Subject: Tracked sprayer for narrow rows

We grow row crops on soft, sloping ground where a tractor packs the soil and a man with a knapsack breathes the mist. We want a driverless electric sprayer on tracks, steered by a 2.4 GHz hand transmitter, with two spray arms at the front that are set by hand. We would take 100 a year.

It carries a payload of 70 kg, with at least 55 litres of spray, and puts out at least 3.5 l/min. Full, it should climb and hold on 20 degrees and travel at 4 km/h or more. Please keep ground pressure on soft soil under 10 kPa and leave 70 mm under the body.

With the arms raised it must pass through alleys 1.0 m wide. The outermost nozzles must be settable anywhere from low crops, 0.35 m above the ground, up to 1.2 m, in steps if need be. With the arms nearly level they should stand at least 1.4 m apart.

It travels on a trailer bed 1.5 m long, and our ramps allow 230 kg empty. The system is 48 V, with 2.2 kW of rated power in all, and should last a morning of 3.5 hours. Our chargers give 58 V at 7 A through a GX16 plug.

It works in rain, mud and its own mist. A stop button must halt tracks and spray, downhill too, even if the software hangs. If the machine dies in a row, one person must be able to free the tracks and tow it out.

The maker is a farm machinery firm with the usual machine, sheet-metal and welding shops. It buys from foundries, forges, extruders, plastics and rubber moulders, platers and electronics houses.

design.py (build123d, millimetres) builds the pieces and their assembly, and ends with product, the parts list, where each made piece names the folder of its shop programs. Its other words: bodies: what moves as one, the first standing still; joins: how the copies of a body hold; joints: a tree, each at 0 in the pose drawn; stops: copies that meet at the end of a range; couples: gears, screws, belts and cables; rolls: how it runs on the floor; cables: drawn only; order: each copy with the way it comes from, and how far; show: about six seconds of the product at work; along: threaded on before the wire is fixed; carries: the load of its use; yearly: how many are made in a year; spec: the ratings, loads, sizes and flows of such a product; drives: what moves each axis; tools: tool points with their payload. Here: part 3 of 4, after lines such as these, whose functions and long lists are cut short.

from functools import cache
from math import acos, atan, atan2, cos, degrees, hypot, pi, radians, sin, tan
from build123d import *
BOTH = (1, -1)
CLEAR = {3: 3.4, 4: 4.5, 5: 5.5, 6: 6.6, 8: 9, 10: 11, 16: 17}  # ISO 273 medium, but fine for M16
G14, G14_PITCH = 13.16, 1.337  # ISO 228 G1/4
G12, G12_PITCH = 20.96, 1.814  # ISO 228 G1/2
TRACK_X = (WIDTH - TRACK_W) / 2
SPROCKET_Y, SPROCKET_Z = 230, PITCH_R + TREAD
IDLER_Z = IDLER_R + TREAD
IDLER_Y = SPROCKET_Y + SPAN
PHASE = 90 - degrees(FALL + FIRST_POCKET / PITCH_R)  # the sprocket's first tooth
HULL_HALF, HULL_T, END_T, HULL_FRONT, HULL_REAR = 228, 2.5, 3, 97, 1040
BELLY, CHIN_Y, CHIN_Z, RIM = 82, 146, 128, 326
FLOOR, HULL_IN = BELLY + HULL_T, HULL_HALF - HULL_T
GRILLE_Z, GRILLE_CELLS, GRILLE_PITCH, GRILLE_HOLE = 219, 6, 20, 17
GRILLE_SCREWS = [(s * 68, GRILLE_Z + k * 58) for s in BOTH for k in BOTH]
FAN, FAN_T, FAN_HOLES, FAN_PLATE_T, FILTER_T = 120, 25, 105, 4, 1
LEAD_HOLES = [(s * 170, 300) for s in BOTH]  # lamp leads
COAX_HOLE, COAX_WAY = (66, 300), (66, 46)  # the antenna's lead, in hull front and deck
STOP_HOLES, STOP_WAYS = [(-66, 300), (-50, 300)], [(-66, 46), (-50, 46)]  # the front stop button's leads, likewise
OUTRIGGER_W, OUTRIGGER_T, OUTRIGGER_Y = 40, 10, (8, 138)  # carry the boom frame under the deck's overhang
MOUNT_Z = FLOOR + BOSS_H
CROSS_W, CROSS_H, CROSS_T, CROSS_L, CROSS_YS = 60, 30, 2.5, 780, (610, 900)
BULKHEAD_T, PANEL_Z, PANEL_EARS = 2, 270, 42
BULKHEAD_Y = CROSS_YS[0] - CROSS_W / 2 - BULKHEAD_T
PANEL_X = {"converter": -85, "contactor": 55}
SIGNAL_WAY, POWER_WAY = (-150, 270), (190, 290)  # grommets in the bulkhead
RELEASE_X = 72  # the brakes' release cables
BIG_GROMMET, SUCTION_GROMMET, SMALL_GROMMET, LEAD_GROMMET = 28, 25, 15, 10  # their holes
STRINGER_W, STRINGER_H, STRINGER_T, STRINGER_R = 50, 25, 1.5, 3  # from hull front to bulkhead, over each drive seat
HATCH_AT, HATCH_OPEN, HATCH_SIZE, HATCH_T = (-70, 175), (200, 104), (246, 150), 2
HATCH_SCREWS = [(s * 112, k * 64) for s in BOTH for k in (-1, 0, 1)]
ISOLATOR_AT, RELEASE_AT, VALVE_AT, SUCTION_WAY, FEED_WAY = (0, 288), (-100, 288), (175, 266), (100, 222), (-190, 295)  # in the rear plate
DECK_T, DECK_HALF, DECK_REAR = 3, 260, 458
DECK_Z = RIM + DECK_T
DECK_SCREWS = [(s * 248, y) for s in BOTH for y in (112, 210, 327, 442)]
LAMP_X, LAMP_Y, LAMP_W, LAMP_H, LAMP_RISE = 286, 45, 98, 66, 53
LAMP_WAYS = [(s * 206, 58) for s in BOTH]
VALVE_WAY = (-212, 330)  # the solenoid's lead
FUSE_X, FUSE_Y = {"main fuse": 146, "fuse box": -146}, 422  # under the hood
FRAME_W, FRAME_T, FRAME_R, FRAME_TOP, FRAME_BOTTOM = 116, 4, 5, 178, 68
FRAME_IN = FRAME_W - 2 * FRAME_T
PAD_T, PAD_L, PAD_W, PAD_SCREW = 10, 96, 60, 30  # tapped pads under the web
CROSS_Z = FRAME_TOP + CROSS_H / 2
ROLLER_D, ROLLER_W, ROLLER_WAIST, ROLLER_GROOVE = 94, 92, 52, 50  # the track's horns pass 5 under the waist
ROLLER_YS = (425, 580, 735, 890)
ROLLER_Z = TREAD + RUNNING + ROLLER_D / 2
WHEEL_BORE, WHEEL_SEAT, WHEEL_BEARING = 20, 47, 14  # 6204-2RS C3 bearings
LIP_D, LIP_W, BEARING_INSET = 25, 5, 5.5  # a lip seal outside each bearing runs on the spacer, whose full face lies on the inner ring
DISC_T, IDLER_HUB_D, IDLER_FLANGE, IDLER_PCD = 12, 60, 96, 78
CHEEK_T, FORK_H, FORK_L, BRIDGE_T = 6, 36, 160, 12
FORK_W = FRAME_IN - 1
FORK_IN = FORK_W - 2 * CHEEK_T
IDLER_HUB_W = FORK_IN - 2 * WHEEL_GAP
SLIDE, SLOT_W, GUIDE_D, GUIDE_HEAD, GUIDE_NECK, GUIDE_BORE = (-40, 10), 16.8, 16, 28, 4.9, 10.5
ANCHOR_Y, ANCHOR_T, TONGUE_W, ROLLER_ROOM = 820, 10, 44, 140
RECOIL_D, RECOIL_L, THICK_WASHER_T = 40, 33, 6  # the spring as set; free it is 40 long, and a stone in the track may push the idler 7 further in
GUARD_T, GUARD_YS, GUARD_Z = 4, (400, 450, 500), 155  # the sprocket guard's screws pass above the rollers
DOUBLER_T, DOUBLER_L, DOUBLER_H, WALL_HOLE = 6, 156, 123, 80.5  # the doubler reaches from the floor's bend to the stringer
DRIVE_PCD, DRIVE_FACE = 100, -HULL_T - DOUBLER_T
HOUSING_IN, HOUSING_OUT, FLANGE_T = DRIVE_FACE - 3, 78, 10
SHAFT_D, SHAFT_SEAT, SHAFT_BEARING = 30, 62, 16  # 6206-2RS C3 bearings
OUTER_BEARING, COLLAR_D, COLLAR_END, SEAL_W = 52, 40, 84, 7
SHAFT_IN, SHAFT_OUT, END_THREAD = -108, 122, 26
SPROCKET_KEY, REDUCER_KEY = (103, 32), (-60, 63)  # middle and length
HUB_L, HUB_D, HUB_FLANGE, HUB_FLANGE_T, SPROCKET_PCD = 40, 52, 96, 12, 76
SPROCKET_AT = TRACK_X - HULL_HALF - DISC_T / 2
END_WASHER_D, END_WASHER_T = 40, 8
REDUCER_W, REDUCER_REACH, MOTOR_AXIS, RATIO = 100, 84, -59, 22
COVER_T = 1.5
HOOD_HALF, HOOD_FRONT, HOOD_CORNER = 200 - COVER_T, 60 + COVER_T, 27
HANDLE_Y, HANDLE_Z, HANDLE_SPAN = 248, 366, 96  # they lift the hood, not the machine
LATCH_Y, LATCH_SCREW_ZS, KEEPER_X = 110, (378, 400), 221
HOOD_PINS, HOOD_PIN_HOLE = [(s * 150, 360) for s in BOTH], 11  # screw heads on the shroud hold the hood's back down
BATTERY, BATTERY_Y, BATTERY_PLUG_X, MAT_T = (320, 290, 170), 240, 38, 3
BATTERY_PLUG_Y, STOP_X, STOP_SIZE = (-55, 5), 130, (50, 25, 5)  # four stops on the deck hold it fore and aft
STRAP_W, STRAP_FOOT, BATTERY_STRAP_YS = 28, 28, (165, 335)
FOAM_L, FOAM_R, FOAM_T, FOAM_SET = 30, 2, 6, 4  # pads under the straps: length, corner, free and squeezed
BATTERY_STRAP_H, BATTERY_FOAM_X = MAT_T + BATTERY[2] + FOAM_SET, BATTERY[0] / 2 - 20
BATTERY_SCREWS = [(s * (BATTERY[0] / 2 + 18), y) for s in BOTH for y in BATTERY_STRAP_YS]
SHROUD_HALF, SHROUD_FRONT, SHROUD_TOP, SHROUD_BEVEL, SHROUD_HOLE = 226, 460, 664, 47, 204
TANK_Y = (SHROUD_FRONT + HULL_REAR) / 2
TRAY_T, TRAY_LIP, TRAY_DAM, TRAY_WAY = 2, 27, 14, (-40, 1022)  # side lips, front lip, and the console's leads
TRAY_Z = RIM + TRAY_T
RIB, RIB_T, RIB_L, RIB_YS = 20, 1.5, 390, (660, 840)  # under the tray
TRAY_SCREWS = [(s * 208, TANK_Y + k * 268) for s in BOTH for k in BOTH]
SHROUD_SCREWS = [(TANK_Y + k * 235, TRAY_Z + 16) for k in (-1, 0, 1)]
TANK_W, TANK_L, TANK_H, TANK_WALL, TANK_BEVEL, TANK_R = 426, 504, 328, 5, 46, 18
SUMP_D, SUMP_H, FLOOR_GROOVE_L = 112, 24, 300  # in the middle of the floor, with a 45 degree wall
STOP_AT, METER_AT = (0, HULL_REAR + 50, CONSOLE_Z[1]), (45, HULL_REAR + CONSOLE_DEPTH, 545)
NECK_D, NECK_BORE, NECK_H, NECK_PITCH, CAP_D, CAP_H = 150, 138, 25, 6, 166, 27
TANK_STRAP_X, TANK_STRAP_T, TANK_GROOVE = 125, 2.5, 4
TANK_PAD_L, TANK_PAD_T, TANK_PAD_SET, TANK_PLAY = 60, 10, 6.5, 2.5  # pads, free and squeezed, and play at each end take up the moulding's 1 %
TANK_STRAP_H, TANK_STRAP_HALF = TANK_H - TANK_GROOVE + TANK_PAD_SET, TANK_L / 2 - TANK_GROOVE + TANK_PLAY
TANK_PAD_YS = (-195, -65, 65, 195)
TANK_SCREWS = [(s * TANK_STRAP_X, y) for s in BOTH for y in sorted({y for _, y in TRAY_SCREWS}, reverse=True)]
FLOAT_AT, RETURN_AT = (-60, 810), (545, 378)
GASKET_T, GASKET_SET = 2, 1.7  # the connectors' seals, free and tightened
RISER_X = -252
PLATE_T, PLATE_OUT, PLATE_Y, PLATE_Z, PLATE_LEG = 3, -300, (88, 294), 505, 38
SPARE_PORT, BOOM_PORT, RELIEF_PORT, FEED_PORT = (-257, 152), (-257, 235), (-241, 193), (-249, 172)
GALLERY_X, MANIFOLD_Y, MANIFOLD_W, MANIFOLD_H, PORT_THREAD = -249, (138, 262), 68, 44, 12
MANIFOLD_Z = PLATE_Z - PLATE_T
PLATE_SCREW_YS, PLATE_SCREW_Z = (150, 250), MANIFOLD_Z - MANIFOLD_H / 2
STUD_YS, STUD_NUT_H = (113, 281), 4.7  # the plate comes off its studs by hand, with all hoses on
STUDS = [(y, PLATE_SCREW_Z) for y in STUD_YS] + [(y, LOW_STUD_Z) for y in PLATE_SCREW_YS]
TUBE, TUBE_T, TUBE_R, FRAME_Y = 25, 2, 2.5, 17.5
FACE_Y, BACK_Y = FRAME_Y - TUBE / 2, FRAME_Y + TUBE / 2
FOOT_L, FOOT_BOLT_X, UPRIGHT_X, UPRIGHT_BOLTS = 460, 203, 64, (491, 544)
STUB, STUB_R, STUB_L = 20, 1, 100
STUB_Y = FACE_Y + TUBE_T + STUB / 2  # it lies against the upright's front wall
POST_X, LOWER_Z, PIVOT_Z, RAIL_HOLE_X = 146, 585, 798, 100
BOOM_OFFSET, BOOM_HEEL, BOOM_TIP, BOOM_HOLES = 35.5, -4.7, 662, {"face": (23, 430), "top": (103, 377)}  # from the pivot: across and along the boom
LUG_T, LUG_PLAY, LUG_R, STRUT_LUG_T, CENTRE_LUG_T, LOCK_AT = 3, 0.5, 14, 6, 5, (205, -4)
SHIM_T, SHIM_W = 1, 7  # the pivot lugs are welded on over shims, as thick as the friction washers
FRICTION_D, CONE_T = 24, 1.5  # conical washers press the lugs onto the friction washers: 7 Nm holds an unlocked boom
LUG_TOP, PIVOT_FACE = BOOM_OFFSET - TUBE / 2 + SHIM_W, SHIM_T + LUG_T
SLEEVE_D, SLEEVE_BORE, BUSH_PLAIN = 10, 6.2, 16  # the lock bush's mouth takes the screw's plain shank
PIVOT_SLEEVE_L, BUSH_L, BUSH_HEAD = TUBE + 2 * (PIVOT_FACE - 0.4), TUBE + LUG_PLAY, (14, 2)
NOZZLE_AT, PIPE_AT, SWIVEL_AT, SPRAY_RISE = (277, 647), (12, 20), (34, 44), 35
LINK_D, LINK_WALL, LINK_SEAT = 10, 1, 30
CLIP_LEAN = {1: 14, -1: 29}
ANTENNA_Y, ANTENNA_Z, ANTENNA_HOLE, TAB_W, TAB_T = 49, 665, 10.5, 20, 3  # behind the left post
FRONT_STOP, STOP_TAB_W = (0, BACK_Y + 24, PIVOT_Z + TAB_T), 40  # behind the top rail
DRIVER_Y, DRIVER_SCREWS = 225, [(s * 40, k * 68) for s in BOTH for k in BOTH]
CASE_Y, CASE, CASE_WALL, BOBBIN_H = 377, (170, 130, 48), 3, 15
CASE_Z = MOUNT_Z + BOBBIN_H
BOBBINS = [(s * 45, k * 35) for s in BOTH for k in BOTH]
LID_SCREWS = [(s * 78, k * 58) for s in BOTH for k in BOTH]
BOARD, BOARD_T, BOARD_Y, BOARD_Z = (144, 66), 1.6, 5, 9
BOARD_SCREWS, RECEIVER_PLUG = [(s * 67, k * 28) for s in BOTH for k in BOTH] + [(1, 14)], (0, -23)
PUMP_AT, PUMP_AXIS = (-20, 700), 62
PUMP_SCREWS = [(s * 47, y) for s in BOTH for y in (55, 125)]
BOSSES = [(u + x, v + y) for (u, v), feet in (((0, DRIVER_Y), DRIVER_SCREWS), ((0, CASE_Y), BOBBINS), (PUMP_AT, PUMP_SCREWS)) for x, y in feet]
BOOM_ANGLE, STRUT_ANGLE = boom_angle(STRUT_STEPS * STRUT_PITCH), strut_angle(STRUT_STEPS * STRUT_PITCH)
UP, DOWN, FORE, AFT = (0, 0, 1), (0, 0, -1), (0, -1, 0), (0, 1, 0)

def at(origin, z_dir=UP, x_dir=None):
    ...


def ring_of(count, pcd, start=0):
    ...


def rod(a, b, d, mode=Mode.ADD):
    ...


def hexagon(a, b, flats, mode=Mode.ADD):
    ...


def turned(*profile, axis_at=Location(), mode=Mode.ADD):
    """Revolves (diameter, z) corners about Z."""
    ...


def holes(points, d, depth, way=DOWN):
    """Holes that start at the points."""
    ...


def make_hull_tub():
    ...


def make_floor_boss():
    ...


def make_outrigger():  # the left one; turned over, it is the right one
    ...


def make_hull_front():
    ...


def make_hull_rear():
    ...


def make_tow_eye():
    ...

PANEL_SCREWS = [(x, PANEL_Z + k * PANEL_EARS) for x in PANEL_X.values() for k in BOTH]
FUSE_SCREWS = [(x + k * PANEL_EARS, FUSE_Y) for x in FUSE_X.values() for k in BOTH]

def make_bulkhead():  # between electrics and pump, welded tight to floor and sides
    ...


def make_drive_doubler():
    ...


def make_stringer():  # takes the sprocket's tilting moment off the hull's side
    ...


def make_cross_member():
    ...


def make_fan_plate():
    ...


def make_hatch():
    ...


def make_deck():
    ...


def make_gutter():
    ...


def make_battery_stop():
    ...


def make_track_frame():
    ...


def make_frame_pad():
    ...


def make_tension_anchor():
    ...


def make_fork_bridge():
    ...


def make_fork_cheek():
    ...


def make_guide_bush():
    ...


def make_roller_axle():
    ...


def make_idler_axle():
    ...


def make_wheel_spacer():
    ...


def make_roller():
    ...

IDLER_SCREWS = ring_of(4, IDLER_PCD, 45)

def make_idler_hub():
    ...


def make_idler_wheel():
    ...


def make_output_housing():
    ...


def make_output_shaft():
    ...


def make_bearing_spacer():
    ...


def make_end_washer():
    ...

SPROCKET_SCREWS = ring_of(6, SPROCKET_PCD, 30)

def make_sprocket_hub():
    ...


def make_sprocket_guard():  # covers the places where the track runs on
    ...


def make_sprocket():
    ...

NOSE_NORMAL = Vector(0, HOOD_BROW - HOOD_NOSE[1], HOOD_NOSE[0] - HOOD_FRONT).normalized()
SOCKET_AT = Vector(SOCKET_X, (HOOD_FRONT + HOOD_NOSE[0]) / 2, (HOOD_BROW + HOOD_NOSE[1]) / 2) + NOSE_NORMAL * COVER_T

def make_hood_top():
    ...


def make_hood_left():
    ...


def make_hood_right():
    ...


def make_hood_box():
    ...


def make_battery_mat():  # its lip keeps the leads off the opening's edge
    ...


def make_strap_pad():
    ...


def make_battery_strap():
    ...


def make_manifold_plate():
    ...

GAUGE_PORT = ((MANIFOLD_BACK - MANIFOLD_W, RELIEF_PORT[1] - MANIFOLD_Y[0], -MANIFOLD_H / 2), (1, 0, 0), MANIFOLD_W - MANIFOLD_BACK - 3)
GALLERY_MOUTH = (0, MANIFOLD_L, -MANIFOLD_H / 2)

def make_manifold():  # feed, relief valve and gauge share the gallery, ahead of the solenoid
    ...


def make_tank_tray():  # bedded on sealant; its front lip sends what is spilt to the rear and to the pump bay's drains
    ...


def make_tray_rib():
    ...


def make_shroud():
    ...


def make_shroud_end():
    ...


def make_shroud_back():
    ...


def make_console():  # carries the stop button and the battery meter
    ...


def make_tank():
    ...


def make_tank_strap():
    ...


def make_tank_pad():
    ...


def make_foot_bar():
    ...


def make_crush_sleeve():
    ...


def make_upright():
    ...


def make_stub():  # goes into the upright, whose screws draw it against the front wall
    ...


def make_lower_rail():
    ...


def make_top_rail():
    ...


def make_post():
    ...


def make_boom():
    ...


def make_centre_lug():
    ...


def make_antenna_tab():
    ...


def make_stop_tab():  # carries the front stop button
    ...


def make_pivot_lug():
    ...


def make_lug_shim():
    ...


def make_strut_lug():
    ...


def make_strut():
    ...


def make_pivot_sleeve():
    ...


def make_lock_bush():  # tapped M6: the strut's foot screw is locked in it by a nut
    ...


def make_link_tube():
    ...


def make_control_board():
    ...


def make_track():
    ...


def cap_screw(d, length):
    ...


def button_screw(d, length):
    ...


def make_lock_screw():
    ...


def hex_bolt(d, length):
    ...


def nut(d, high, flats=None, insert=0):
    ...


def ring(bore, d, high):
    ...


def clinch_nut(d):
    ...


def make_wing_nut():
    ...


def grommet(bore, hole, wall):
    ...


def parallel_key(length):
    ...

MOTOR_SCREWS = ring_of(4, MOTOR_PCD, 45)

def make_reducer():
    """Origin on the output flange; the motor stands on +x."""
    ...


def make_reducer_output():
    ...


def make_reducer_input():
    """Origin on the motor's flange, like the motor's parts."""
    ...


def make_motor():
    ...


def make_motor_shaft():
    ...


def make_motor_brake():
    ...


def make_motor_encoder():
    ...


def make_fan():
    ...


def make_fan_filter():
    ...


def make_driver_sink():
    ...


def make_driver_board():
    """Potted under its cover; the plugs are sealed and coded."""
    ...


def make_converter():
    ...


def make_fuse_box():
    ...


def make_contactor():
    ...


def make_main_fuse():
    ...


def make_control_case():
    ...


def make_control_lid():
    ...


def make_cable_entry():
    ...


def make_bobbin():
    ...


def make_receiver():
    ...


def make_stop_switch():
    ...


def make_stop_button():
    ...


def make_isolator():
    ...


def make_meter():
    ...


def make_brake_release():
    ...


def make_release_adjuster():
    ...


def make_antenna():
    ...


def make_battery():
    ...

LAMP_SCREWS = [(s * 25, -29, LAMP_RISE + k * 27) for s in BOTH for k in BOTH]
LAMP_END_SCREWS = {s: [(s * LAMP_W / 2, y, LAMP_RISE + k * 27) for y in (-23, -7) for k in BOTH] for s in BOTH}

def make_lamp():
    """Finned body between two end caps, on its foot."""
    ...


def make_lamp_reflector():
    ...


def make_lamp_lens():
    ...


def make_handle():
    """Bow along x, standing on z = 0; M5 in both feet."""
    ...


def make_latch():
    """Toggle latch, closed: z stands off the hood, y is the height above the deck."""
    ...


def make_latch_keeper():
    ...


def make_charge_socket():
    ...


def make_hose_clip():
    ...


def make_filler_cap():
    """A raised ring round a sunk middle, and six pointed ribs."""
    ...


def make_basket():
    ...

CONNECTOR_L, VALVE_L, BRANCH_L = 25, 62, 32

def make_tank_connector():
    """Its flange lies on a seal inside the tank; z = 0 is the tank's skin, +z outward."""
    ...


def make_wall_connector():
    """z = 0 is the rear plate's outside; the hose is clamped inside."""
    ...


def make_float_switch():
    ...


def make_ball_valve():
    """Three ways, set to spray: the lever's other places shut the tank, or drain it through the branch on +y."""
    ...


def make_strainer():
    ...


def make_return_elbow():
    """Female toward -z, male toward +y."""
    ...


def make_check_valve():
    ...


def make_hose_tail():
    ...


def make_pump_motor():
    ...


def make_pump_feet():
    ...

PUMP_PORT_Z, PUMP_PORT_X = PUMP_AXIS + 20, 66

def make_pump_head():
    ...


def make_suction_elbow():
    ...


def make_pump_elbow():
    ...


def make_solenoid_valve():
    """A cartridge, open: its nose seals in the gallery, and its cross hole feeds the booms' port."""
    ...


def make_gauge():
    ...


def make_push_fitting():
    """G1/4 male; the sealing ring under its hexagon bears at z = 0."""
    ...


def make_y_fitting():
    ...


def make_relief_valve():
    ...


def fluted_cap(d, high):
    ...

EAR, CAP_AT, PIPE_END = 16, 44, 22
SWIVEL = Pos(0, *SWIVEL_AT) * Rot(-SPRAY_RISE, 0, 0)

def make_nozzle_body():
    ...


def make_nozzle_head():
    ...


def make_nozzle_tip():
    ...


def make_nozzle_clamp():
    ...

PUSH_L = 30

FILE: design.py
def make_tube_fitting():
    """G1/4 female to 10 mm push-in."""
    with BuildPart() as p:
        hexagon((0, 0, 0), (0, 0, 15), 17)
        turned((0, 15), (16.5, 15), (15, PUSH_L), (0, PUSH_L))
        holes([(0, 0, 0)], 7, PUSH_L, UP)
        holes([(0, 0, 0)], G14, 10, UP)
        holes([(0, 0, PUSH_L)], LINK_D, PUSH_L - LINK_SEAT + 14)
    return p.part


def make_end_cap():
    with BuildPart() as p:
        hexagon((0, 0, 0), (0, 0, 17), 17)
        holes([(0, 0, 0)], G14, 10, UP)
    return p.part


def make_boom_cock():
    """Small ball cock: G1/4 female to a 10 mm hose."""
    with BuildPart() as p:
        hexagon((0, 0, 0), (0, 0, 24), 17)
        hexagon((0, 0, 26), (0, 0, 38), 17)
        rod((0, 0, 24), (0, 0, 43), 13)
        rod((0, 0, 34), (0, -15, 34), 10)
        holes([(0, 0, 0)], 7, 43, UP)
        holes([(0, 0, 0)], G14, 10, UP)
    return p.part


# ---------------------------------------------------------------- places; lists run left (+x) side first
def across(s, x, y, z):
    """On side s, x from the middle: z points outward and x to the rear."""
    return at((s * x, y, z), (s, 0, 0), AFT)


def drive(s, z):
    return across(s, HULL_HALF + z, SPROCKET_Y, SPROCKET_Z)


def shaft(s, z):
    return drive(s, z) * Rot(0, 0, s * PHASE)


def motor(s):
    return at((s * (HULL_HALF + DRIVE_FACE + MOTOR_AXIS), SPROCKET_Y + REDUCER_REACH, SPROCKET_Z), AFT, (-s, 0, 0))


FLIP = Rot(0, 180, 0)
ROLLERS = [across(s, TRACK_X, y, ROLLER_Z) for s in BOTH for y in ROLLER_YS]
IDLERS = [across(s, TRACK_X, IDLER_Y, IDLER_Z) for s in BOTH]


def both_ends(places, z):
    """Two places on each axle, facing outward, z from its middle."""
    return [place * end * Pos(0, 0, z) for place in places for end in (Location(), FLIP)]


def wheel_ends(inset):
    """On both ends of every roller and idler, that far inside the hub."""
    return both_ends(ROLLERS, ROLLER_W / 2 - inset) + both_ends(IDLERS, IDLER_HUB_W / 2 - inset)


def tension(s, y):
    return at((s * TRACK_X, y, IDLER_Z), FORE)


def on_rear(x, z, out=0):
    return at((x, HULL_REAR + out, z), AFT, (-1, 0, 0))


def in_rear(x, z):
    return at((x, HULL_REAR - END_T, z), FORE)


def on_bulkhead(x, z, out=0):
    return at((x, BULKHEAD_Y - out, z), FORE)


def on_deck(name):
    return Pos(FUSE_X[name], FUSE_Y, DECK_Z) * Rot(0, 0, 90)


def on_hood(s, y, z, out=0):
    return at((s * (HOOD_HALF + COVER_T + out), y, z), (s, 0, 0), (0, s, 0))


def on_face(x, z, out=0):
    return at((x, FACE_Y - out, z), FORE)


def on_back(x, z, out=0):
    return at((x, BACK_Y + out, z), AFT)


def boom(s):
    """At the pivot: x runs along the boom and y across it."""
    return at((s * POST_X, FRAME_Y, PIVOT_Z), (0, -s, 0), (s * cos(radians(BOOM_ANGLE)), 0, sin(radians(BOOM_ANGLE))))


def on_boom(s, along, off, out=0):
    """On the boom's front face, z forward and y across the boom."""
    return boom(s) * Pos(along, off, s * (TUBE / 2 + out)) * Rot(0, 0 if s > 0 else 180, 0)


def pipe_end(s, along, outward, gap=14):
    """On a nozzle's pipe, facing to the boom's tip (1) or heel (-1)."""
    return on_boom(s, along, BOOM_OFFSET) * at((s * outward * gap, *PIPE_AT), (s * outward, 0, 0), (0, 0, -s * outward))


def strut(s):
    return at((s * POST_X, FACE_Y - LUG_PLAY - LUG_T / 2, LOWER_Z), FORE, (s * cos(radians(STRUT_ANGLE)), 0, sin(radians(STRUT_ANGLE))))


def rail(z):
    return at((0, FRAME_Y, z), (-1, 0, 0), UP)


NOZZLES = [on_boom(s, u, BOOM_OFFSET) for s in BOTH for u in NOZZLE_AT]
TUBE_FITTINGS = [pipe_end(s, u, k) for s in BOTH for u, k in zip(NOZZLE_AT, BOTH)] + [pipe_end(-1, NOZZLE_AT[0], -1)]
CLIPS = [on_face(s * UPRIGHT_X, UPRIGHT_BOLTS[1]) * Rot(0, 0, CLIP_LEAN[s]) for s in BOTH]
UPRIGHT_SEATS = [(s * UPRIGHT_X, z) for s in BOTH for z in UPRIGHT_BOLTS]
LAMPS = [Pos(s * LAMP_X, LAMP_Y, DECK_Z) for s in BOTH]
LAMP_SEATS = [at(c, FORE) for c in LAMP_SCREWS] + [at(c, (s, 0, 0)) for s in BOTH for c in LAMP_END_SCREWS[s]]
OUTLET = at((0, TANK_Y, TRAY_Z - SUMP_H), DOWN)
SUMP_ELBOW = OUTLET * Pos(0, 0, CONNECTOR_L - 12) * Rot(0, 0, -45)
WALL = on_rear(*VALVE_AT)
TANK_VALVE = WALL * Pos(0, 0, CONNECTOR_L - 12) * Rot(0, 0, 180)
DRAIN_TAIL = TANK_VALVE * at((0, BRANCH_L, VALVE_L / 2), AFT)
STRAINER_AT = (VALVE_AT[0], TANK_VALVE.position.Y + VALVE_L + 24, VALVE_AT[1] - 24)
STRAINER_TURN = 50  # its outlet points forward and inward
STRAINER = at(STRAINER_AT, DOWN) * Rot(0, 0, STRAINER_TURN)
CONSOLE_SEATS = STOP_SEAT, METER_SEAT = at(STOP_AT), at(METER_AT, AFT)
STOP_SEATS = [STOP_SEAT, at(FRONT_STOP)]
ADJUSTERS = [at((s * RELEASE_X, BULKHEAD_Y + BULKHEAD_T, SPROCKET_Z), AFT) for s in BOTH]
HATCH_SEATS = [(HATCH_AT[0] + x, HATCH_AT[1] + z) for x, z in HATCH_SCREWS]
SIDE_CLIPS = [across(-1, SHROUD_HALF, y, z) * Rot(0, 0, 180) for y, z in SHROUD_SCREWS[1:]]
ANTENNA = Pos(POST_X, ANTENNA_Y, ANTENNA_Z)
RETURN = at((-TANK_W / 2, *RETURN_AT), (-1, 0, 0), FORE)
RISER = Pos(RISER_X, RETURN_AT[0], RETURN_AT[1] + 25)
PUMP = Pos(*PUMP_AT, MOUNT_Z)
PUMP_IN, PUMP_OUT = [PUMP * at((s * (PUMP_PORT_X - 12), 0, PUMP_PORT_Z), (s, 0, 0), (0, s, 0)) for s in BOTH]
CONTROL = Pos(0, CASE_Y, CASE_Z)
SPARE, BOOM_FEED = [Pos(*port, MANIFOLD_Z) for port in (SPARE_PORT, BOOM_PORT)]
RELIEF = Pos(*RELIEF_PORT, MANIFOLD_Z) * Rot(0, 0, -15)
FEED = at((*FEED_PORT, MANIFOLD_Z - MANIFOLD_H), DOWN)
MANIFOLD = Pos(GALLERY_X, MANIFOLD_Y[0], MANIFOLD_Z)
SOLENOID = MANIFOLD * at(GALLERY_MOUTH, AFT)
BATTERY_STRAPS = [Pos(0, y, DECK_Z) for y in BATTERY_STRAP_YS]
TANK_STRAPS = [Pos(s * TANK_STRAP_X, TANK_Y, TRAY_Z) * Rot(0, 0, 90) for s in BOTH]
STRAP_PADS = [place * Pos(k * BATTERY_FOAM_X, 0, BATTERY_STRAP_H - (FOAM_T + FOAM_SET) / 2) for place in BATTERY_STRAPS for k in BOTH]
TANK_PADS = [place * Pos(y, 0, TANK_STRAP_H - (TANK_PAD_T + TANK_PAD_SET) / 2) for place in TANK_STRAPS for y in TANK_PAD_YS]
BATTERY_STOPS = [at((s * STOP_X, BATTERY_Y + k * (BATTERY[1] / 2 + 1 + STOP_SIZE[2] / 2), DECK_Z), FORE) for s in BOTH for k in BOTH]
FAN_SEAT = at((0, HULL_FRONT + END_T + FAN_PLATE_T + FILTER_T, GRILLE_Z), AFT)
WASHER_T, LUG_FACE, RECOIL_END = 1.6, LUG_PLAY + LUG_T, ANCHOR_Y + ANCHOR_T + RECOIL_L


if __name__ == "__main__":
    def many(piece, places):
        return [place * piece for place in places]

    collar, lock_nut = ring(10.2, 16, 3), nut(6, 5.2, insert=1.8)
    assembly = Compound(children=[
        make_hull_tub(),  # Hull tub-1
        make_hull_front(),  # Hull front-1
        at((0, HULL_REAR, 0), FORE) * make_hull_rear(),  # Hull rear-1
        on_bulkhead(0, 0, -BULKHEAD_T) * make_bulkhead(),  # Bulkhead-1
        *many(clinch_nut(4), [on_bulkhead(x, z, -BULKHEAD_T) * FLIP for x, z in PANEL_SCREWS]),  # Bulkhead nut
        *many(make_outrigger(), [Pos(0, 0, RIM - OUTRIGGER_T / 2) * side for side in (Location(), FLIP)]),  # Outrigger
        *many(make_floor_boss(), [Pos(x, y, FLOOR) for x, y in BOSSES]),  # Floor boss
        *many(make_drive_doubler(), [drive(s, DRIVE_FACE) for s in BOTH]),  # Drive doubler
        *many(make_stringer(), [at((s * (HULL_IN - STRINGER_W / 2), BULKHEAD_Y, SPROCKET_Z + (DOUBLER_H + STRINGER_H) / 2), FORE) for s in BOTH]),  # Stringer
        Pos(0, HULL_REAR, BELLY + 2) * make_tow_eye(),  # Tow eye-1
        *many(make_cross_member(), [across(1, 0, y, CROSS_Z) for y in CROSS_YS]),  # Cross member

        *many(clinch_nut(6), [at((x, y, RIM - HULL_T), DOWN) for x, y in DECK_SCREWS + TRAY_SCREWS]),  # Rim nut
        *many(clinch_nut(6), [in_rear(x, z) for x, z in HATCH_SEATS]),  # Hatch nut
        *many(make_track_frame(), [Pos(s * TRACK_X, 0, 0) for s in BOTH]),  # Track frame
        *many(make_frame_pad(), [Pos(s * TRACK_X, y, FRAME_TOP - FRAME_T - PAD_T) for s in BOTH for y in CROSS_YS]),  # Frame pad
        *many(cap_screw(10, 16), [Pos(s * TRACK_X + k * PAD_SCREW, y, FRAME_TOP + CROSS_T) for s in BOTH for y in CROSS_YS for k in BOTH]),  # Frame screw
        *many(make_tension_anchor(), [tension(s, ANCHOR_Y + ANCHOR_T) for s in BOTH]),  # Tension anchor
        *many(hex_bolt(16, 150), [tension(s, ANCHOR_Y - THICK_WASHER_T) for s in BOTH]),  # Tension screw
        *many(ring(CLEAR[16], RECOIL_D, THICK_WASHER_T), [tension(s, y) for s in BOTH for y in (ANCHOR_Y, RECOIL_END + THICK_WASHER_T)]),  # Tension washer
        *many(ring(CLEAR[16], RECOIL_D, RECOIL_L), [tension(s, RECOIL_END) for s in BOTH]),  # Recoil spring
        *many(nut(16, 14.8, insert=4.8), [tension(s, RECOIL_END + THICK_WASHER_T) * FLIP for s in BOTH]),  # Thrust nut
        *many(make_fork_bridge(), [tension(s, IDLER_Y - FORK_L + BRIDGE_T) for s in BOTH]),  # Fork bridge
        *many(nut(16, 16), [tension(s, IDLER_Y - FORK_L) for s in BOTH]),  # Fork nut
        *many(make_fork_cheek(), [place * Pos(0, 0, k * (FORK_IN + CHEEK_T) / 2) for place in IDLERS for k in BOTH]),  # Fork cheek
        *many(make_guide_bush(), both_ends(IDLERS, FORK_W / 2)),  # Guide bush
        *many(hex_bolt(10, 30), both_ends(IDLERS, FORK_W / 2 + GUIDE_NECK + 3)),  # Idler bolt
        *many(make_idler_axle(), IDLERS),  # Idler axle
        *many(make_idler_hub(), IDLERS),  # Idler hub
        *many(make_idler_wheel(), IDLERS),  # Idler wheel
        *many(cap_screw(8, 25), [place * Pos(x, y, DISC_T / 2) for place in IDLERS for x, y in IDLER_SCREWS]),  # Idler screw
        *many(make_roller(), ROLLERS),  # Roller
        *many(make_roller_axle(), ROLLERS),  # Roller axle
        *many(hex_bolt(10, 20), both_ends(ROLLERS, FRAME_W / 2)),  # Roller bolt
        *many(ring(WHEEL_BORE, 28.6, WHEEL_BEARING), wheel_ends(BEARING_INSET + WHEEL_BEARING)),  # Wheel bearing inner
        *many(ring(29.2, WHEEL_SEAT, WHEEL_BEARING), wheel_ends(BEARING_INSET + WHEEL_BEARING)),  # Wheel bearing outer
        *many(ring(LIP_D, WHEEL_SEAT, LIP_W), wheel_ends(LIP_W)),  # Wheel seal
        *many(make_wheel_spacer(), wheel_ends(BEARING_INSET)),  # Wheel spacer
        *many(make_track(), [Pos(s * TRACK_X, 0, 0) for s in BOTH]),  # Track
        *many(make_output_housing(), [drive(s, 0) for s in BOTH]),  # Output housing
        *many(cap_screw(8, 35), [drive(s, FLANGE_T) * Pos(x, y) for s in BOTH for x, y in ring_of(4, DRIVE_PCD, 45)]),  # Housing screw
        *many(ring(SHAFT_D, 40.4, SHAFT_BEARING), [drive(s, z) for s in BOTH for z in (OUTER_BEARING, HOUSING_IN)]),  # Shaft bearing inner
        *many(ring(41, SHAFT_SEAT, SHAFT_BEARING), [drive(s, z) for s in BOTH for z in (OUTER_BEARING, HOUSING_IN)]),  # Shaft bearing outer
        *many(ring(COLLAR_D, SHAFT_SEAT, SEAL_W), [drive(s, HOUSING_OUT - 0.5 - SEAL_W) for s in BOTH]),  # Shaft seal
        *many(make_output_shaft(), [shaft(s, 0) for s in BOTH]),  # Output shaft
        *many(make_bearing_spacer(), [drive(s, HOUSING_IN + SHAFT_BEARING) for s in BOTH]),  # Bearing spacer
        *many(parallel_key(SPROCKET_KEY[1]), [shaft(s, SPROCKET_KEY[0]) for s in BOTH]),  # Sprocket key
        *many(parallel_key(REDUCER_KEY[1]), [shaft(s, REDUCER_KEY[0]) for s in BOTH]),  # Reducer key
        *many(make_sprocket_hub(), [shaft(s, COLLAR_END) for s in BOTH]),  # Sprocket hub
        *many(make_sprocket(), [shaft(s, SPROCKET_AT) for s in BOTH]),  # Sprocket
        *many(cap_screw(8, 25), [shaft(s, SPROCKET_AT + DISC_T) * Pos(x, y) for s in BOTH for x, y in SPROCKET_SCREWS]),  # Sprocket screw
        *many(make_sprocket_guard(), [across(1, s * (TRACK_X + (FRAME_W + GUARD_T) / 2), SPROCKET_Y, SPROCKET_Z) for s in BOTH]),  # Sprocket guard
        *many(clinch_nut(6), [across(s, TRACK_X + FRAME_IN / 2, y, GUARD_Z) * FLIP for s in BOTH for y in GUARD_YS]),  # Guard nut
        *many(cap_screw(6, 12), [across(s, TRACK_X + FRAME_W / 2 + GUARD_T, y, GUARD_Z) for s in BOTH for y in GUARD_YS]),  # Guard screw
        *many(make_end_washer(), [place for s in BOTH for place in (shaft(s, COLLAR_END + HUB_L), shaft(s, SHAFT_IN - 2) * FLIP)]),  # End washer
        *many(hex_bolt(10, 30), [place * Pos(0, 0, END_WASHER_T) for s in BOTH for place in (shaft(s, COLLAR_END + HUB_L), shaft(s, SHAFT_IN - 2) * FLIP)]),  # End bolt
        *many(make_reducer(), [drive(s, DRIVE_FACE) for s in BOTH]),  # Reducer
        *many(make_reducer_output(), [shaft(s, 0) for s in BOTH]),  # Reducer output
        *many(make_reducer_input(), [motor(s) for s in BOTH]),  # Reducer input
        *many(make_motor(), [motor(s) for s in BOTH]),  # Motor
        *many(make_motor_shaft(), [motor(s) for s in BOTH]),  # Motor shaft
        *many(make_motor_brake(), [motor(s) for s in BOTH]),  # Motor brake
        *many(make_motor_encoder(), [motor(s) for s in BOTH]),  # Motor encoder
        *many(cap_screw(8, 25), [motor(s) * Pos(x, y, 12) for s in BOTH for x, y in MOTOR_SCREWS]),  # Motor screw
        FAN_SEAT * Pos(0, 0, -FILTER_T - FAN_PLATE_T) * make_fan_plate(),  # Fan plate-1
        FAN_SEAT * Pos(0, 0, -FILTER_T) * make_fan_filter(),  # Fan filter-1
        FAN_SEAT * make_fan(),  # Fan-1
        *many(cap_screw(4, 30), [FAN_SEAT * Pos(x, y, FAN_T) for x, y in ring_of(4, FAN_HOLES * 2**0.5, 45)]),  # Fan screw
        *many(button_screw(4, 8), [at((x, HULL_FRONT, z), FORE) for x, z in GRILLE_SCREWS]),  # Grille screw
        Pos(0, DRIVER_Y, MOUNT_Z) * make_driver_sink(),  # Driver sink-1
        Pos(0, DRIVER_Y, MOUNT_Z) * make_driver_board(),  # Driver board-1
        *many(cap_screw(5, 12), [Pos(x, DRIVER_Y + y, MOUNT_Z + 4) for x, y in DRIVER_SCREWS]),  # Driver screw
        on_bulkhead(PANEL_X["converter"], PANEL_Z) * make_converter(),  # Converter-1
        on_bulkhead(PANEL_X["contactor"], PANEL_Z) * make_contactor(),  # Contactor-1
        *many(cap_screw(4, 8), [on_bulkhead(x, z, 3) for x, z in PANEL_SCREWS]),  # Panel screw
        *many(make_bobbin(), [Pos(x, CASE_Y + y, MOUNT_Z) for x, y in BOBBINS]),  # Bobbin
        CONTROL * make_control_case(),  # Control case-1
        *many(button_screw(5, 8), [CONTROL * Pos(x, y, CASE_WALL) for x, y in BOBBINS]),  # Case screw
        CONTROL * make_cable_entry(),  # Cable entry-1
        CONTROL * Pos(0, BOARD_Y, BOARD_Z) * make_control_board(),  # Control board-1
        *many(button_screw(3, 6), [CONTROL * Pos(x, y + BOARD_Y, BOARD_Z + BOARD_T) for x, y in BOARD_SCREWS]),  # Board screw
        CONTROL * Pos(0, -50, CASE_WALL) * make_receiver(),  # Receiver-1
        CONTROL * Pos(0, 0, CASE[2]) * make_control_lid(),  # Control lid-1
        *many(cap_screw(4, 12), [CONTROL * Pos(x, y, CASE[2] + 4) for x, y in LID_SCREWS]),  # Lid screw
        *many(grommet(BIG_GROMMET - 5, BIG_GROMMET, BULKHEAD_T), [on_bulkhead(*way, -BULKHEAD_T) for way in (SIGNAL_WAY, POWER_WAY)]),  # Bulkhead grommet
        on_rear(*SUCTION_WAY, -END_T) * grommet(19, SUCTION_GROMMET, END_T),  # Hose grommet-1
        on_rear(*FEED_WAY, -END_T) * grommet(11, SMALL_GROMMET, END_T),  # Feed grommet-1
        *many(grommet(4, LEAD_GROMMET, DECK_T), [Pos(*way, RIM) for way in (*LAMP_WAYS, VALVE_WAY, COAX_WAY, *STOP_WAYS)] + [at((x, HULL_FRONT, z), AFT) for x, z in (*LEAD_HOLES, COAX_HOLE, *STOP_HOLES)]),  # Lead grommet
        on_rear(*ISOLATOR_AT) * make_isolator(),  # Isolator-1
        on_rear(*RELEASE_AT) * make_brake_release(),  # Brake release-1
        *many(make_release_adjuster(), ADJUSTERS),  # Release adjuster
        *many(nut(8, 4), [place * Pos(0, 0, -BULKHEAD_T) * FLIP for place in ADJUSTERS]),  # Adjuster nut
        *many(make_stop_switch(), STOP_SEATS),  # Stop switch
        *many(make_stop_button(), STOP_SEATS),  # Stop button
        METER_SEAT * make_meter(),  # Battery meter-1
        *many(nut(22, 6, 28), [in_rear(*ISOLATOR_AT), in_rear(*RELEASE_AT)] + [seat * Pos(0, 0, -COVER_T) * FLIP for seat in CONSOLE_SEATS] + [STOP_SEATS[1] * Pos(0, 0, -TAB_T) * FLIP]),  # Panel nut
        on_rear(*HATCH_AT) * make_hatch(),  # Hatch-1
        *many(cap_screw(6, 10), [on_rear(x, z, HATCH_T) for x, z in HATCH_SEATS]),  # Hatch screw
        PUMP * make_pump_motor(),  # Pump motor-1
        PUMP * make_pump_head(),  # Pump head-1
        PUMP * make_pump_feet(),  # Pump feet-1
        *many(cap_screw(5, 16), [PUMP * Pos(x, y, 10) for x, y in PUMP_SCREWS]),  # Pump screw
        *many(make_suction_elbow(), [PUMP_IN, SUMP_ELBOW]),  # Suction elbow
        PUMP_OUT * make_pump_elbow(),  # Pump elbow-1
        make_deck(),  # Deck-1
        make_gutter(),  # Gutter-1
        *many(make_battery_stop(), BATTERY_STOPS),  # Battery stop
        *many(cap_screw(6, 10), [Pos(x, y, DECK_Z) for x, y in DECK_SCREWS]),  # Deck screw
        *many(clinch_nut(6), [at((x, y, RIM), DOWN) for x, y in BATTERY_SCREWS]),  # Deck nut
        *many(clinch_nut(4), [at((x, y, RIM), DOWN) for x, y in FUSE_SCREWS]),  # Fuse nut
        on_deck("main fuse") * make_main_fuse(),  # Main fuse-1
        on_deck("fuse box") * make_fuse_box(),  # Fuse box-1
        *many(cap_screw(4, 8), [Pos(x, y, DECK_Z + 3) for x, y in FUSE_SCREWS]),  # Fuse screw
        Pos(0, 0, DECK_Z) * make_battery_mat(),  # Battery mat-1
        Pos(0, BATTERY_Y, DECK_Z + MAT_T) * make_battery(),  # Battery-1
        *many(make_battery_strap(), BATTERY_STRAPS),  # Battery strap
        *many(make_strap_pad(), STRAP_PADS),  # Strap pad
        *many(cap_screw(6, 10), [Pos(x, y, DECK_Z + COVER_T) for x, y in BATTERY_SCREWS]),  # Battery screw
        *many(make_lamp(), LAMPS),  # Lamp
        *many(make_lamp_reflector(), LAMPS),  # Lamp reflector
        *many(make_lamp_lens(), LAMPS),  # Lamp lens
        *many(button_screw(3, 6), [place * seat for place in LAMPS for seat in LAMP_SEATS]),  # Lamp screw
        *many(nut(8, 6.8, insert=2.4), [place * at((0, 0, -DECK_T), DOWN) for place in LAMPS]),  # Lamp nut
        make_hood_top(),  # Hood top-1
        make_hood_left(),  # Hood left-1
        make_hood_right(),  # Hood right-1
        make_hood_box(),  # Hood box-1
        at(SOCKET_AT, tuple(NOSE_NORMAL)) * make_charge_socket(),  # Charge socket-1
        at(SOCKET_AT - NOSE_NORMAL * COVER_T, tuple(-NOSE_NORMAL)) * nut(16, 3, 19),  # Socket nut-1
        *many(make_handle(), [on_hood(s, HANDLE_Y, HANDLE_Z) for s in BOTH]),  # Handle
        *many(button_screw(5, 8), [on_hood(s, HANDLE_Y + k * HANDLE_SPAN / 2, HANDLE_Z, -COVER_T) * FLIP for s in BOTH for k in BOTH]),  # Handle screw
        *many(make_latch(), [on_hood(s, LATCH_Y, DECK_Z) for s in BOTH]),  # Latch
        *many(button_screw(4, 6), [on_hood(s, LATCH_Y, z, -COVER_T) * FLIP for s in BOTH for z in LATCH_SCREW_ZS]),  # Latch screw
        *many(make_latch_keeper(), [on_hood(s, LATCH_Y, DECK_Z) for s in BOTH]),  # Latch keeper
        *many(button_screw(4, 12), [Pos(s * KEEPER_X, LATCH_Y, DECK_Z + 2.5) for s in BOTH]),  # Keeper screw
        make_manifold_plate(),  # Manifold plate-1
        *many(button_screw(5, 20), [on_hood(-1, y, z, -COVER_T) * FLIP for y, z in STUDS]),  # Plate stud
        *many(nut(5, STUD_NUT_H, 8), [on_hood(-1, y, z) for y, z in STUDS]),  # Stud nut
        *many(make_wing_nut(), [on_hood(-1, y, z, STUD_NUT_H + PLATE_T) for y, z in STUDS]),  # Wing nut
        *many(button_screw(5, 16), [on_hood(-1, y, PLATE_SCREW_Z, STUD_NUT_H) * FLIP for y in PLATE_SCREW_YS]),  # Plate screw
        MANIFOLD * make_manifold(),  # Manifold-1
        SOLENOID * make_solenoid_valve(),  # Solenoid valve-1
        MANIFOLD * at(GAUGE_PORT[0], (-1, 0, 0)) * make_gauge(),  # Gauge-1
        *many(make_push_fitting(), [SPARE, FEED]),  # Push fitting
        *many(collar, [place * Pos(0, 0, 16) for place in (SPARE, FEED)]),  # Push collar
        BOOM_FEED * make_y_fitting(),  # Y fitting-1
        *many(collar, [BOOM_FEED * Pos(0, k * 8.5, 24) for k in BOTH]),  # Y collar
        RELIEF * make_relief_valve(),  # Relief valve-1
        RELIEF * Pos(0, 0, 46) * fluted_cap(24, 20),  # Relief knob-1
        make_tank_tray(),  # Tank tray-1
        *many(make_tray_rib(), [across(1, 0, y, RIM - RIB / 2) for y in RIB_YS]),  # Tray rib
        *many(cap_screw(6, 12), [Pos(x, y, TRAY_Z) for x, y in TRAY_SCREWS]),  # Tray screw
        *many(clinch_nut(6), [at((x, y, RIM), DOWN) for x, y in TANK_SCREWS]),  # Tray nut
        *many(clinch_nut(5), [across(s, SHROUD_HALF - COVER_T - TRAY_T, y, z) * FLIP for s in BOTH for y, z in SHROUD_SCREWS]),  # Lip nut
        Pos(*TRAY_WAY, RIM) * grommet(11, SMALL_GROMMET, TRAY_T),  # Tray grommet-1
        Pos(0, TANK_Y, TRAY_Z) * make_tank(),  # Tank-1
        *many(make_tank_strap(), TANK_STRAPS),  # Tank strap
        *many(make_tank_pad(), TANK_PADS),  # Tank pad
        *many(cap_screw(6, 10), [Pos(x, y, TRAY_Z + TANK_STRAP_T) for x, y in TANK_SCREWS]),  # Strap screw
        *many(make_tank_connector(), [OUTLET, RETURN]),  # Tank connector
        *many(ring(21, 36, GASKET_T), [place * Pos(0, 0, -TANK_WALL - GASKET_T) for place in (OUTLET, RETURN)]),  # Tank seal
        WALL * make_wall_connector(),  # Wall connector-1
        *many(nut(G12, 6, 27), [OUTLET, RETURN, WALL]),  # Connector nut
        at((*FLOAT_AT, TRAY_Z), DOWN) * make_float_switch(),  # Float switch-1
        at((*FLOAT_AT, TRAY_Z), DOWN) * nut(10, 5),  # Float nut-1
        TANK_VALVE * make_ball_valve(),  # Ball valve-1
        Pos(STRAINER_AT) * Rot(0, 0, 180) * make_return_elbow(),  # Strainer elbow-1
        STRAINER * make_strainer(),  # Strainer-1
        RETURN * Pos(0, 0, -RISER_X - TANK_W / 2 - 24) * make_return_elbow(),  # Return elbow-1
        RISER * make_check_valve(),  # Check valve-1
        *many(make_hose_tail(), [RISER * Pos(0, 0, 62), DRAIN_TAIL]),  # Hose tail
        Pos(0, TANK_Y, TRAY_Z + TANK_H) * ring(NECK_BORE, NECK_D, NECK_H),  # Filler neck-1
        Pos(0, TANK_Y, TRAY_Z + TANK_H) * make_basket(),  # Basket-1
        Pos(0, TANK_Y, TRAY_Z + TANK_H + NECK_H + 5 - CAP_H) * make_filler_cap(),  # Filler cap-1
        make_shroud(),  # Shroud-1
        at((0, SHROUD_FRONT + COVER_T, 0), FORE) * make_shroud_end(),  # Shroud end-1
        at((0, HULL_REAR, 0), FORE) * make_shroud_back(),  # Shroud back-1
        make_console(),  # Console-1
        *many(clinch_nut(6), [at((x, SHROUD_FRONT + COVER_T, z), AFT) for x, z in HOOD_PINS]),  # Pin nut
        *many(cap_screw(6, 10), [at((x, SHROUD_FRONT, z), FORE) for x, z in HOOD_PINS]),  # Hood pin
        *many(button_screw(5, 8), [across(s, SHROUD_HALF + (s < 0 < k), y, z) for s in BOTH for k, (y, z) in enumerate(SHROUD_SCREWS)]),  # Shroud screw
        rail(DECK_Z + TUBE / 2) * make_foot_bar(),  # Foot bar-1
        *many(make_upright(), [Pos(s * UPRIGHT_X, FRAME_Y, DECK_Z + TUBE) for s in BOTH]),  # Upright
        *many(make_crush_sleeve(), [Pos(s * FOOT_BOLT_X, FRAME_Y, DECK_Z + TUBE_T) for s in BOTH]),  # Crush sleeve
        *many(ring(6.4, 18, WASHER_T), [Pos(s * FOOT_BOLT_X, FRAME_Y, DECK_Z + TUBE) for s in BOTH]),  # Foot washer
        *many(cap_screw(6, 40), [Pos(s * FOOT_BOLT_X, FRAME_Y, DECK_Z + TUBE + WASHER_T) for s in BOTH]),  # Foot bolt
        *many(make_stub(), [Pos(s * UPRIGHT_X, STUB_Y, LOWER_Z - TUBE / 2 - STUB_L) for s in BOTH]),  # Stub
        rail(LOWER_Z) * make_lower_rail(),  # Lower rail-1
        rail(PIVOT_Z) * make_top_rail(),  # Top rail-1
        *many(make_post(), [Pos(s * POST_X, FRAME_Y, LOWER_Z + TUBE / 2) for s in BOTH]),  # Post
        across(1, 0, FRAME_Y, LOWER_Z + TUBE / 2) * make_centre_lug(),  # Centre lug-1
        STOP_SEATS[1] * Pos(0, 0, -TAB_T) * make_stop_tab(),  # Stop tab-1
        ANTENNA * Pos(0, 0, -TAB_T) * make_antenna_tab(),  # Antenna tab-1
        ANTENNA * make_antenna(),  # Antenna-1
        ANTENNA * Pos(0, 0, -TAB_T) * FLIP * nut(10, 4, 14),  # Antenna nut-1
        *many(make_hose_clip(), CLIPS + SIDE_CLIPS),  # Hose clip
        *many(ring(6.4, 12, WASHER_T), [on_face(x, z, z == UPRIGHT_BOLTS[1]) for x, z in UPRIGHT_SEATS]),  # Upright washer
        *many(cap_screw(6, 16), [on_face(x, z, WASHER_T + (z == UPRIGHT_BOLTS[1])) for x, z in UPRIGHT_SEATS]),  # Upright screw
        *many(make_pivot_sleeve(), [at((s * POST_X, FRAME_Y + PIVOT_SLEEVE_L / 2, PIVOT_Z), FORE) for s in BOTH]),  # Pivot sleeve
        *many(ring(SLEEVE_D + 0.2, FRICTION_D, SHIM_T), [side(s * POST_X, PIVOT_Z) for s in BOTH for side in (on_face, on_back)]),  # Friction washer
        *many(ring(6.4, 14, CONE_T), [side(s * POST_X, PIVOT_Z, PIVOT_FACE) for s in BOTH for side in (on_face, on_back)]),  # Pivot washer
        *many(cap_screw(6, 45), [on_face(s * POST_X, PIVOT_Z, PIVOT_FACE + CONE_T) for s in BOTH]),  # Pivot bolt
        *many(lock_nut, [on_back(s * POST_X, PIVOT_Z, PIVOT_FACE + CONE_T) for s in BOTH]),  # Pivot nut
        *many(make_lock_bush(), [on_face(s * POST_X, LOWER_Z, -TUBE) for s in BOTH]),  # Lock bush
        *many(make_lock_screw(), [on_boom(s, *LOCK_AT, LUG_FACE) for s in BOTH]),  # Lock screw
        *many(make_boom(), [boom(s) * at((0, BOOM_OFFSET, 0), (1, 0, 0), AFT) for s in BOTH]),  # Boom
        *many(make_pivot_lug(), [boom(s) * Pos(0, 0, k * ((TUBE + LUG_T) / 2 + SHIM_T)) for s in BOTH for k in BOTH]),  # Pivot lug
        *many(make_lug_shim(), [boom(s) * Pos(0, 0, k * (TUBE + SHIM_T) / 2) for s in BOTH for k in BOTH]),  # Lug shim
        *many(make_strut_lug(), [on_boom(s, *LOCK_AT, LUG_PLAY - STRUT_LUG_T / 2) for s in BOTH]),  # Strut lug
        *many(make_strut(), [strut(s) for s in BOTH]),  # Strut
        *many(cap_screw(6, 40), [on_face(s * POST_X, LOWER_Z, LUG_FACE + 0.2) for s in BOTH]),  # Strut screw
        *many(lock_nut, [on_back(s * POST_X, LOWER_Z, BUSH_HEAD[1]) for s in BOTH]),  # Strut nut
        *many(make_nozzle_body(), NOZZLES),  # Nozzle body
        *many(fluted_cap(30, 23), [place * at((0, CAP_AT, PIPE_AT[1]), AFT) for place in NOZZLES]),  # Nozzle cap
        *many(make_nozzle_head(), [place * SWIVEL for place in NOZZLES]),  # Nozzle head
        *many(make_nozzle_tip(), [place * SWIVEL for place in NOZZLES]),  # Nozzle tip
        *many(make_nozzle_clamp(), [place * Pos(0, 0, -TUBE) * FLIP for place in NOZZLES]),  # Nozzle clamp
        *many(cap_screw(5, 35), [place * seat for place in NOZZLES for seat in (Pos(0, EAR, -TUBE - 5) * FLIP, Pos(0, -EAR, 5))]),  # Clamp screw
        *many(make_tube_fitting(), TUBE_FITTINGS),  # Tube fitting
        *many(collar, [place * Pos(0, 0, PUSH_L) for place in TUBE_FITTINGS]),  # Tube collar
        pipe_end(1, NOZZLE_AT[0], -1) * make_boom_cock(),  # Boom cock-1
        *many(make_end_cap(), [pipe_end(s, NOZZLE_AT[1], 1) for s in BOTH]),  # End cap
        *many(make_link_tube(), [pipe_end(s, sum(NOZZLE_AT) / 2, 1, 0) for s in BOTH]),  # Link tube
    ])


# ---------------------------------------------------------------- the product
# Screws in metal that have no lock nut or serrated head go in with thread locker; pipe threads without a ring get sealant.
BLUE, ZINC, BLACK = "#1f2f96 paint", "zinc steel", "black plastic"
STEEL, SHEET, STAINLESS = "mild steel S235", "steel DC01", "stainless steel 304"


def made(material, finish, *names):
    return {name: {"folder": name.lower().replace(" ", "_"), "material": material, "finish": finish} for name in names}


def standard(size, *names, finish=ZINC):
    return {name: {"bought": size, "finish": finish} for name in names}


def unit(bought, finish, material, grams, *threads, **more):
    return {"bought": bought, "finish": finish, "material": material, "grams": grams, **({"threads": list(threads)} if threads else {}), **more}


def thread(male, d, pitch, start, way, length):
    return {"male": male, "d": d, "pitch": pitch, "from": list(start), "to": list(Vector(start) + Vector(way) * length)}


def tapped(d, starts, way, length):
    return [thread(False, d, {3: 0.5, 4: 0.7, 5: 0.8, 8: 1.25}[d], start, way, length) for start in starts]


def pipe(male, size, z, length, way=UP, start=None):
    return thread(male, size, G12_PITCH if size == G12 else G14_PITCH, start or (0, 0, z), way, length)


REDUCER = "right-angle bevel-helical reducer 22:1, 30 mm hollow shaft, 200 Nm"
MOTOR = "brushless motor 48 V 1 kW 2500 rpm 3.8 Nm, 110 frame, with 8 Nm spring brake, hand release and encoder"
DRIVER = "two-channel brushless motor driver 48 V 2 x 50 A, potted, IP67, with coded plugs, safe torque off, brake outputs, overvoltage clamp and encoder inputs"
LAMP = "LED work lamp 12 V 18 W, 98 mm, IP67"
PUMP_UNIT = "diaphragm pump 12 V 100 W, 8 l/min, 0.7 MPa, with pressure switch"
NOZZLE = "brass swivel nozzle holder G1/4 with friction swivel, anti-drip valve, strainer and flat fan tip 1 l/min"
LATCH, CASE_UNIT = "stainless toggle latch with sprung loop and keeper", "die-cast aluminium enclosure 170 x 130 x 52, IP65"
STOP = "latching emergency stop button 22 mm, 2 NC, 10 A, IP67"
PUSH, Y_PUSH = "self-closing push-in fitting G1/4 male x 10 mm, with sealing ring", "swivelling push-in Y fitting G1/4 male x 2 x 10 mm, with sealing ring"
TUBE_PUSH, RELIEF_UNIT = "push-in fitting G1/4 female x 10 mm", "adjustable relief valve G1/4, 0.1 to 0.7 MPa, with hose nut"
SHAFT_BALLS, WHEEL_BALLS = "ball bearing 6206-2RS C3 30 x 62 x 16", "ball bearing 6204-2RS C3 20 x 47 x 14"

ORANGE, FITTING_BLUE = "#f0582a plastic", "#1c48c8 plastic"
NECK_THREAD = (NECK_D, NECK_PITCH)

PIECES = {
    **made(STEEL, BLUE, "Hull tub", "Hull front", "Hull rear", "Bulkhead", "Drive doubler", "Cross member", "Outrigger", "Floor boss", "Deck", "Hatch", "Tank tray", "Tray rib",
           "Track frame", "Frame pad", "Tension anchor", "Foot bar", "Upright", "Stub", "Lower rail", "Top rail", "Post", "Centre lug",
           "Lock bush", "Boom", "Pivot lug", "Strut lug", "Strut", "Stringer", "Tow eye", "Battery stop", "Antenna tab", "Stop tab", "Sprocket guard"),
    **made(SHEET, BLUE, "Hood top", "Hood left", "Hood right", "Hood box", "Gutter", "Lug shim"),
    **made("aluminium 5052-H32", BLUE, "Shroud", "Shroud end", "Shroud back", "Console"),
    **made(STEEL, ZINC, "Fork cheek", "Fork bridge", "End washer"),
    **made(STEEL, "black paint", "Fan plate", "Idler wheel"),
    **made("wear steel 450 HB", "black paint", "Sprocket"),
    **made("steel C45", ZINC, "Roller axle", "Idler axle", "Output shaft", "Sprocket hub", "Bearing spacer", "Wheel spacer", "Guide bush"),
    **made(STAINLESS, "stainless steel", "Battery strap", "Tank strap", "Manifold plate", "Link tube", "Crush sleeve", "Pivot sleeve"),
    **made("aluminium 6061-T6", "aluminium", "Roller", "Idler hub", "Output housing"),
    **made("acetal (POM)", BLACK, "Manifold"),
    **made("foam", "black rubber", "Strap pad", "Tank pad"),
    **made("rubber EPDM", "black rubber", "Battery mat"),
    **made("FR4", "green", "Control board"),
    **made("HDPE", "white plastic", "Tank"),
    **standard("CLINCH M6", "Rim nut", "Hatch nut", "Deck nut", "Tray nut", "Pin nut", "Guard nut"), **standard("CLINCH M5", "Lip nut"),
    **standard("CLINCH M4", "Bulkhead nut", "Fuse nut"),
    **standard("ISO4762 M10x16", "Frame screw"), **standard("ISO4762 M8x35", "Housing screw"),
    **standard("ISO4762 M8x25", "Idler screw", "Sprocket screw", "Motor screw"),
    **standard("ISO4762 M6x45", "Pivot bolt"), **standard("ISO4762 M6x40", "Foot bolt", "Strut screw"),
    **standard("ISO4762 M6x16", "Upright screw"), **standard("ISO4762 M6x12", "Tray screw", "Guard screw"),
    **standard("ISO4762 M6x10", "Battery screw", "Strap screw", "Hatch screw", "Deck screw", "Hood pin"), **standard("ISO4762 M5x35", "Clamp screw"),
    **standard("ISO4762 M5x16", "Pump screw"), **standard("ISO4762 M5x12", "Driver screw"), **standard("ISO4762 M4x30", "Fan screw"),
    **standard("ISO4762 M4x12", "Lid screw"), **standard("ISO4762 M4x8", "Panel screw", "Fuse screw"),
    **standard("ISO7380 M5x20", "Plate stud"), **standard("ISO4032 M5", "Stud nut"), **standard("DIN315 M5", "Wing nut"),
    **standard("ISO7380 M5x16", "Plate screw"), **standard("ISO7380 M5x8", "Handle screw", "Shroud screw", "Case screw"),
    **standard("ISO7380 M4x12", "Keeper screw"), **standard("ISO7380 M4x8", "Grille screw"),
    **standard("ISO7380 M4x6", "Latch screw"), **standard("ISO7045 M3x6", "Board screw"),
    **standard("ISO4017 M16x150", "Tension screw"), **standard("ISO4017 M10x30", "Idler bolt", "End bolt"),
    **standard("ISO4017 M10x20", "Roller bolt"), **standard("ISO7040 M8", "Lamp nut"),
    **standard("ISO7040 M16", "Thrust nut"), **standard("ISO4035 M10", "Float nut"), **standard("ISO4035 M8", "Adjuster nut"),
    **standard("ISO7040 M6", "Pivot nut", "Strut nut"), **standard("ISO7089 M6", "Upright washer"),
    "Wheel bearing inner": unit(WHEEL_BALLS, "steel", "bearing steel 100Cr6", 35),
    "Wheel bearing outer": unit(WHEEL_BALLS, "steel", "bearing steel 100Cr6", 70),
    "Wheel seal": unit("double-lip shaft seal 25 x 47 x 5", "black rubber", "rubber NBR", 12),
    "Tension washer": unit("thick washer DIN 7349 17 x 40 x 6", ZINC, "steel", 48),
    "Recoil spring": unit("polyurethane spring 40 x 17, 40 long when free, 80 Shore A: 2.3 kN as set, 4.5 kN at full stroke", "#c0281e plastic", "TPU", 48),
    "Pivot washer": unit("conical spring washer DIN 6796 6.4 x 14 x 1.5", ZINC, "spring steel", 1.4),
    "Friction washer": unit("nylon friction washer 10.2 x 24 x 1", BLACK, "PA6", 0.4),
    "Fork nut": unit("all-metal prevailing-torque nut ISO 7042 M16", ZINC, "steel", 36, thread(False, 16, 2, (0, 0, 0), UP, 16)),
    "Lock screw": unit("socket screw M6 x 12 with serrated flange", ZINC, "steel", 6, thread(True, 6, 1, (0, 0, 0), DOWN, 12)),
    "Foot washer": unit("large washer ISO 7093 M6", ZINC, "steel", 3),
    "Shaft bearing inner": unit(SHAFT_BALLS, "steel", "bearing steel 100Cr6", 60),
    "Shaft bearing outer": unit(SHAFT_BALLS, "steel", "bearing steel 100Cr6", 140),
    "Shaft seal": unit("double-lip shaft seal 40 x 62 x 7", "black rubber", "rubber NBR", 22),
    "Sprocket key": unit("parallel key DIN 6885 A 8 x 7 x 32", "steel", "steel C45", 13),
    "Reducer key": unit("parallel key DIN 6885 A 8 x 7 x 63", "steel", "steel C45", 27),
    "Track": unit("rubber track 180 x 72 x 34 with steel cords and cores", "#2b2925 rubber", "rubber NR", 17000),
    "Reducer": unit(REDUCER, "grey paint", "aluminium", 3800, *tapped(8, [(x, y, 0) for x, y in ring_of(4, DRIVE_PCD, 45)], DOWN, 18),
                    *tapped(8, [(REDUCER_REACH, y, MOTOR_AXIS + z) for y, z in MOTOR_SCREWS], (-1, 0, 0), 17)),
    "Reducer output": unit(REDUCER, "steel", "steel", 400),
    "Reducer input": unit(REDUCER, "steel", "steel", 320),
    "Motor": unit(MOTOR, "black paint", "aluminium", 4200),
    "Motor shaft": unit(MOTOR, "steel", "steel", 590),
    "Motor brake": unit(MOTOR, "dark grey paint", "steel", 1100),
    "Motor encoder": unit(MOTOR, BLACK, "PA6", 200),
    "Fan": unit("fan 120 x 25, 12 V 3 W, IP55", BLACK, "PBT-GF30", 160),
    "Fan filter": unit("filter mesh for a 120 mm fan", BLACK, "PVC", 8),
    "Driver sink": unit(DRIVER, "aluminium", "aluminium", 600),
    "Driver board": unit(DRIVER, BLACK, "PA6", 650),
    "Converter": unit("sealed DC converter 48 V to 12 V 25 A", "aluminium", "aluminium", 320),
    "Fuse box": unit("blade fuse box, 10 A at 58 V and 15 A, 7.5 A at 12 V, with 12 V 40 A pump relay", BLACK, "PA6", 130),
    "Contactor": unit("sealed contactor 48 V 100 A, 12 V coil, with precharge resistor and terminal cover", BLACK, "PA6", 300),
    "Main fuse": unit("bolt-down fuse 80 A 58 V in its holder", "#8a1c1c plastic", "PA6", 90),
    "Bobbin": unit("rubber mount 15 x 15, M5 male and female", "black rubber", "rubber NR", 8, thread(True, 5, 0.8, (0, 0, 0), DOWN, 8), *tapped(5, [(0, 0, BOBBIN_H)], DOWN, 7)),
    "Control case": unit(CASE_UNIT, "light grey paint", "aluminium", 420, *tapped(4, [(*c, CASE[2]) for c in LID_SCREWS], DOWN, 12),
                         *tapped(3, [(x, y + BOARD_Y, BOARD_Z) for x, y in BOARD_SCREWS], DOWN, 7)),
    "Control lid": unit("lid with seal for the 170 x 130 enclosure", "light grey paint", "aluminium", 200),
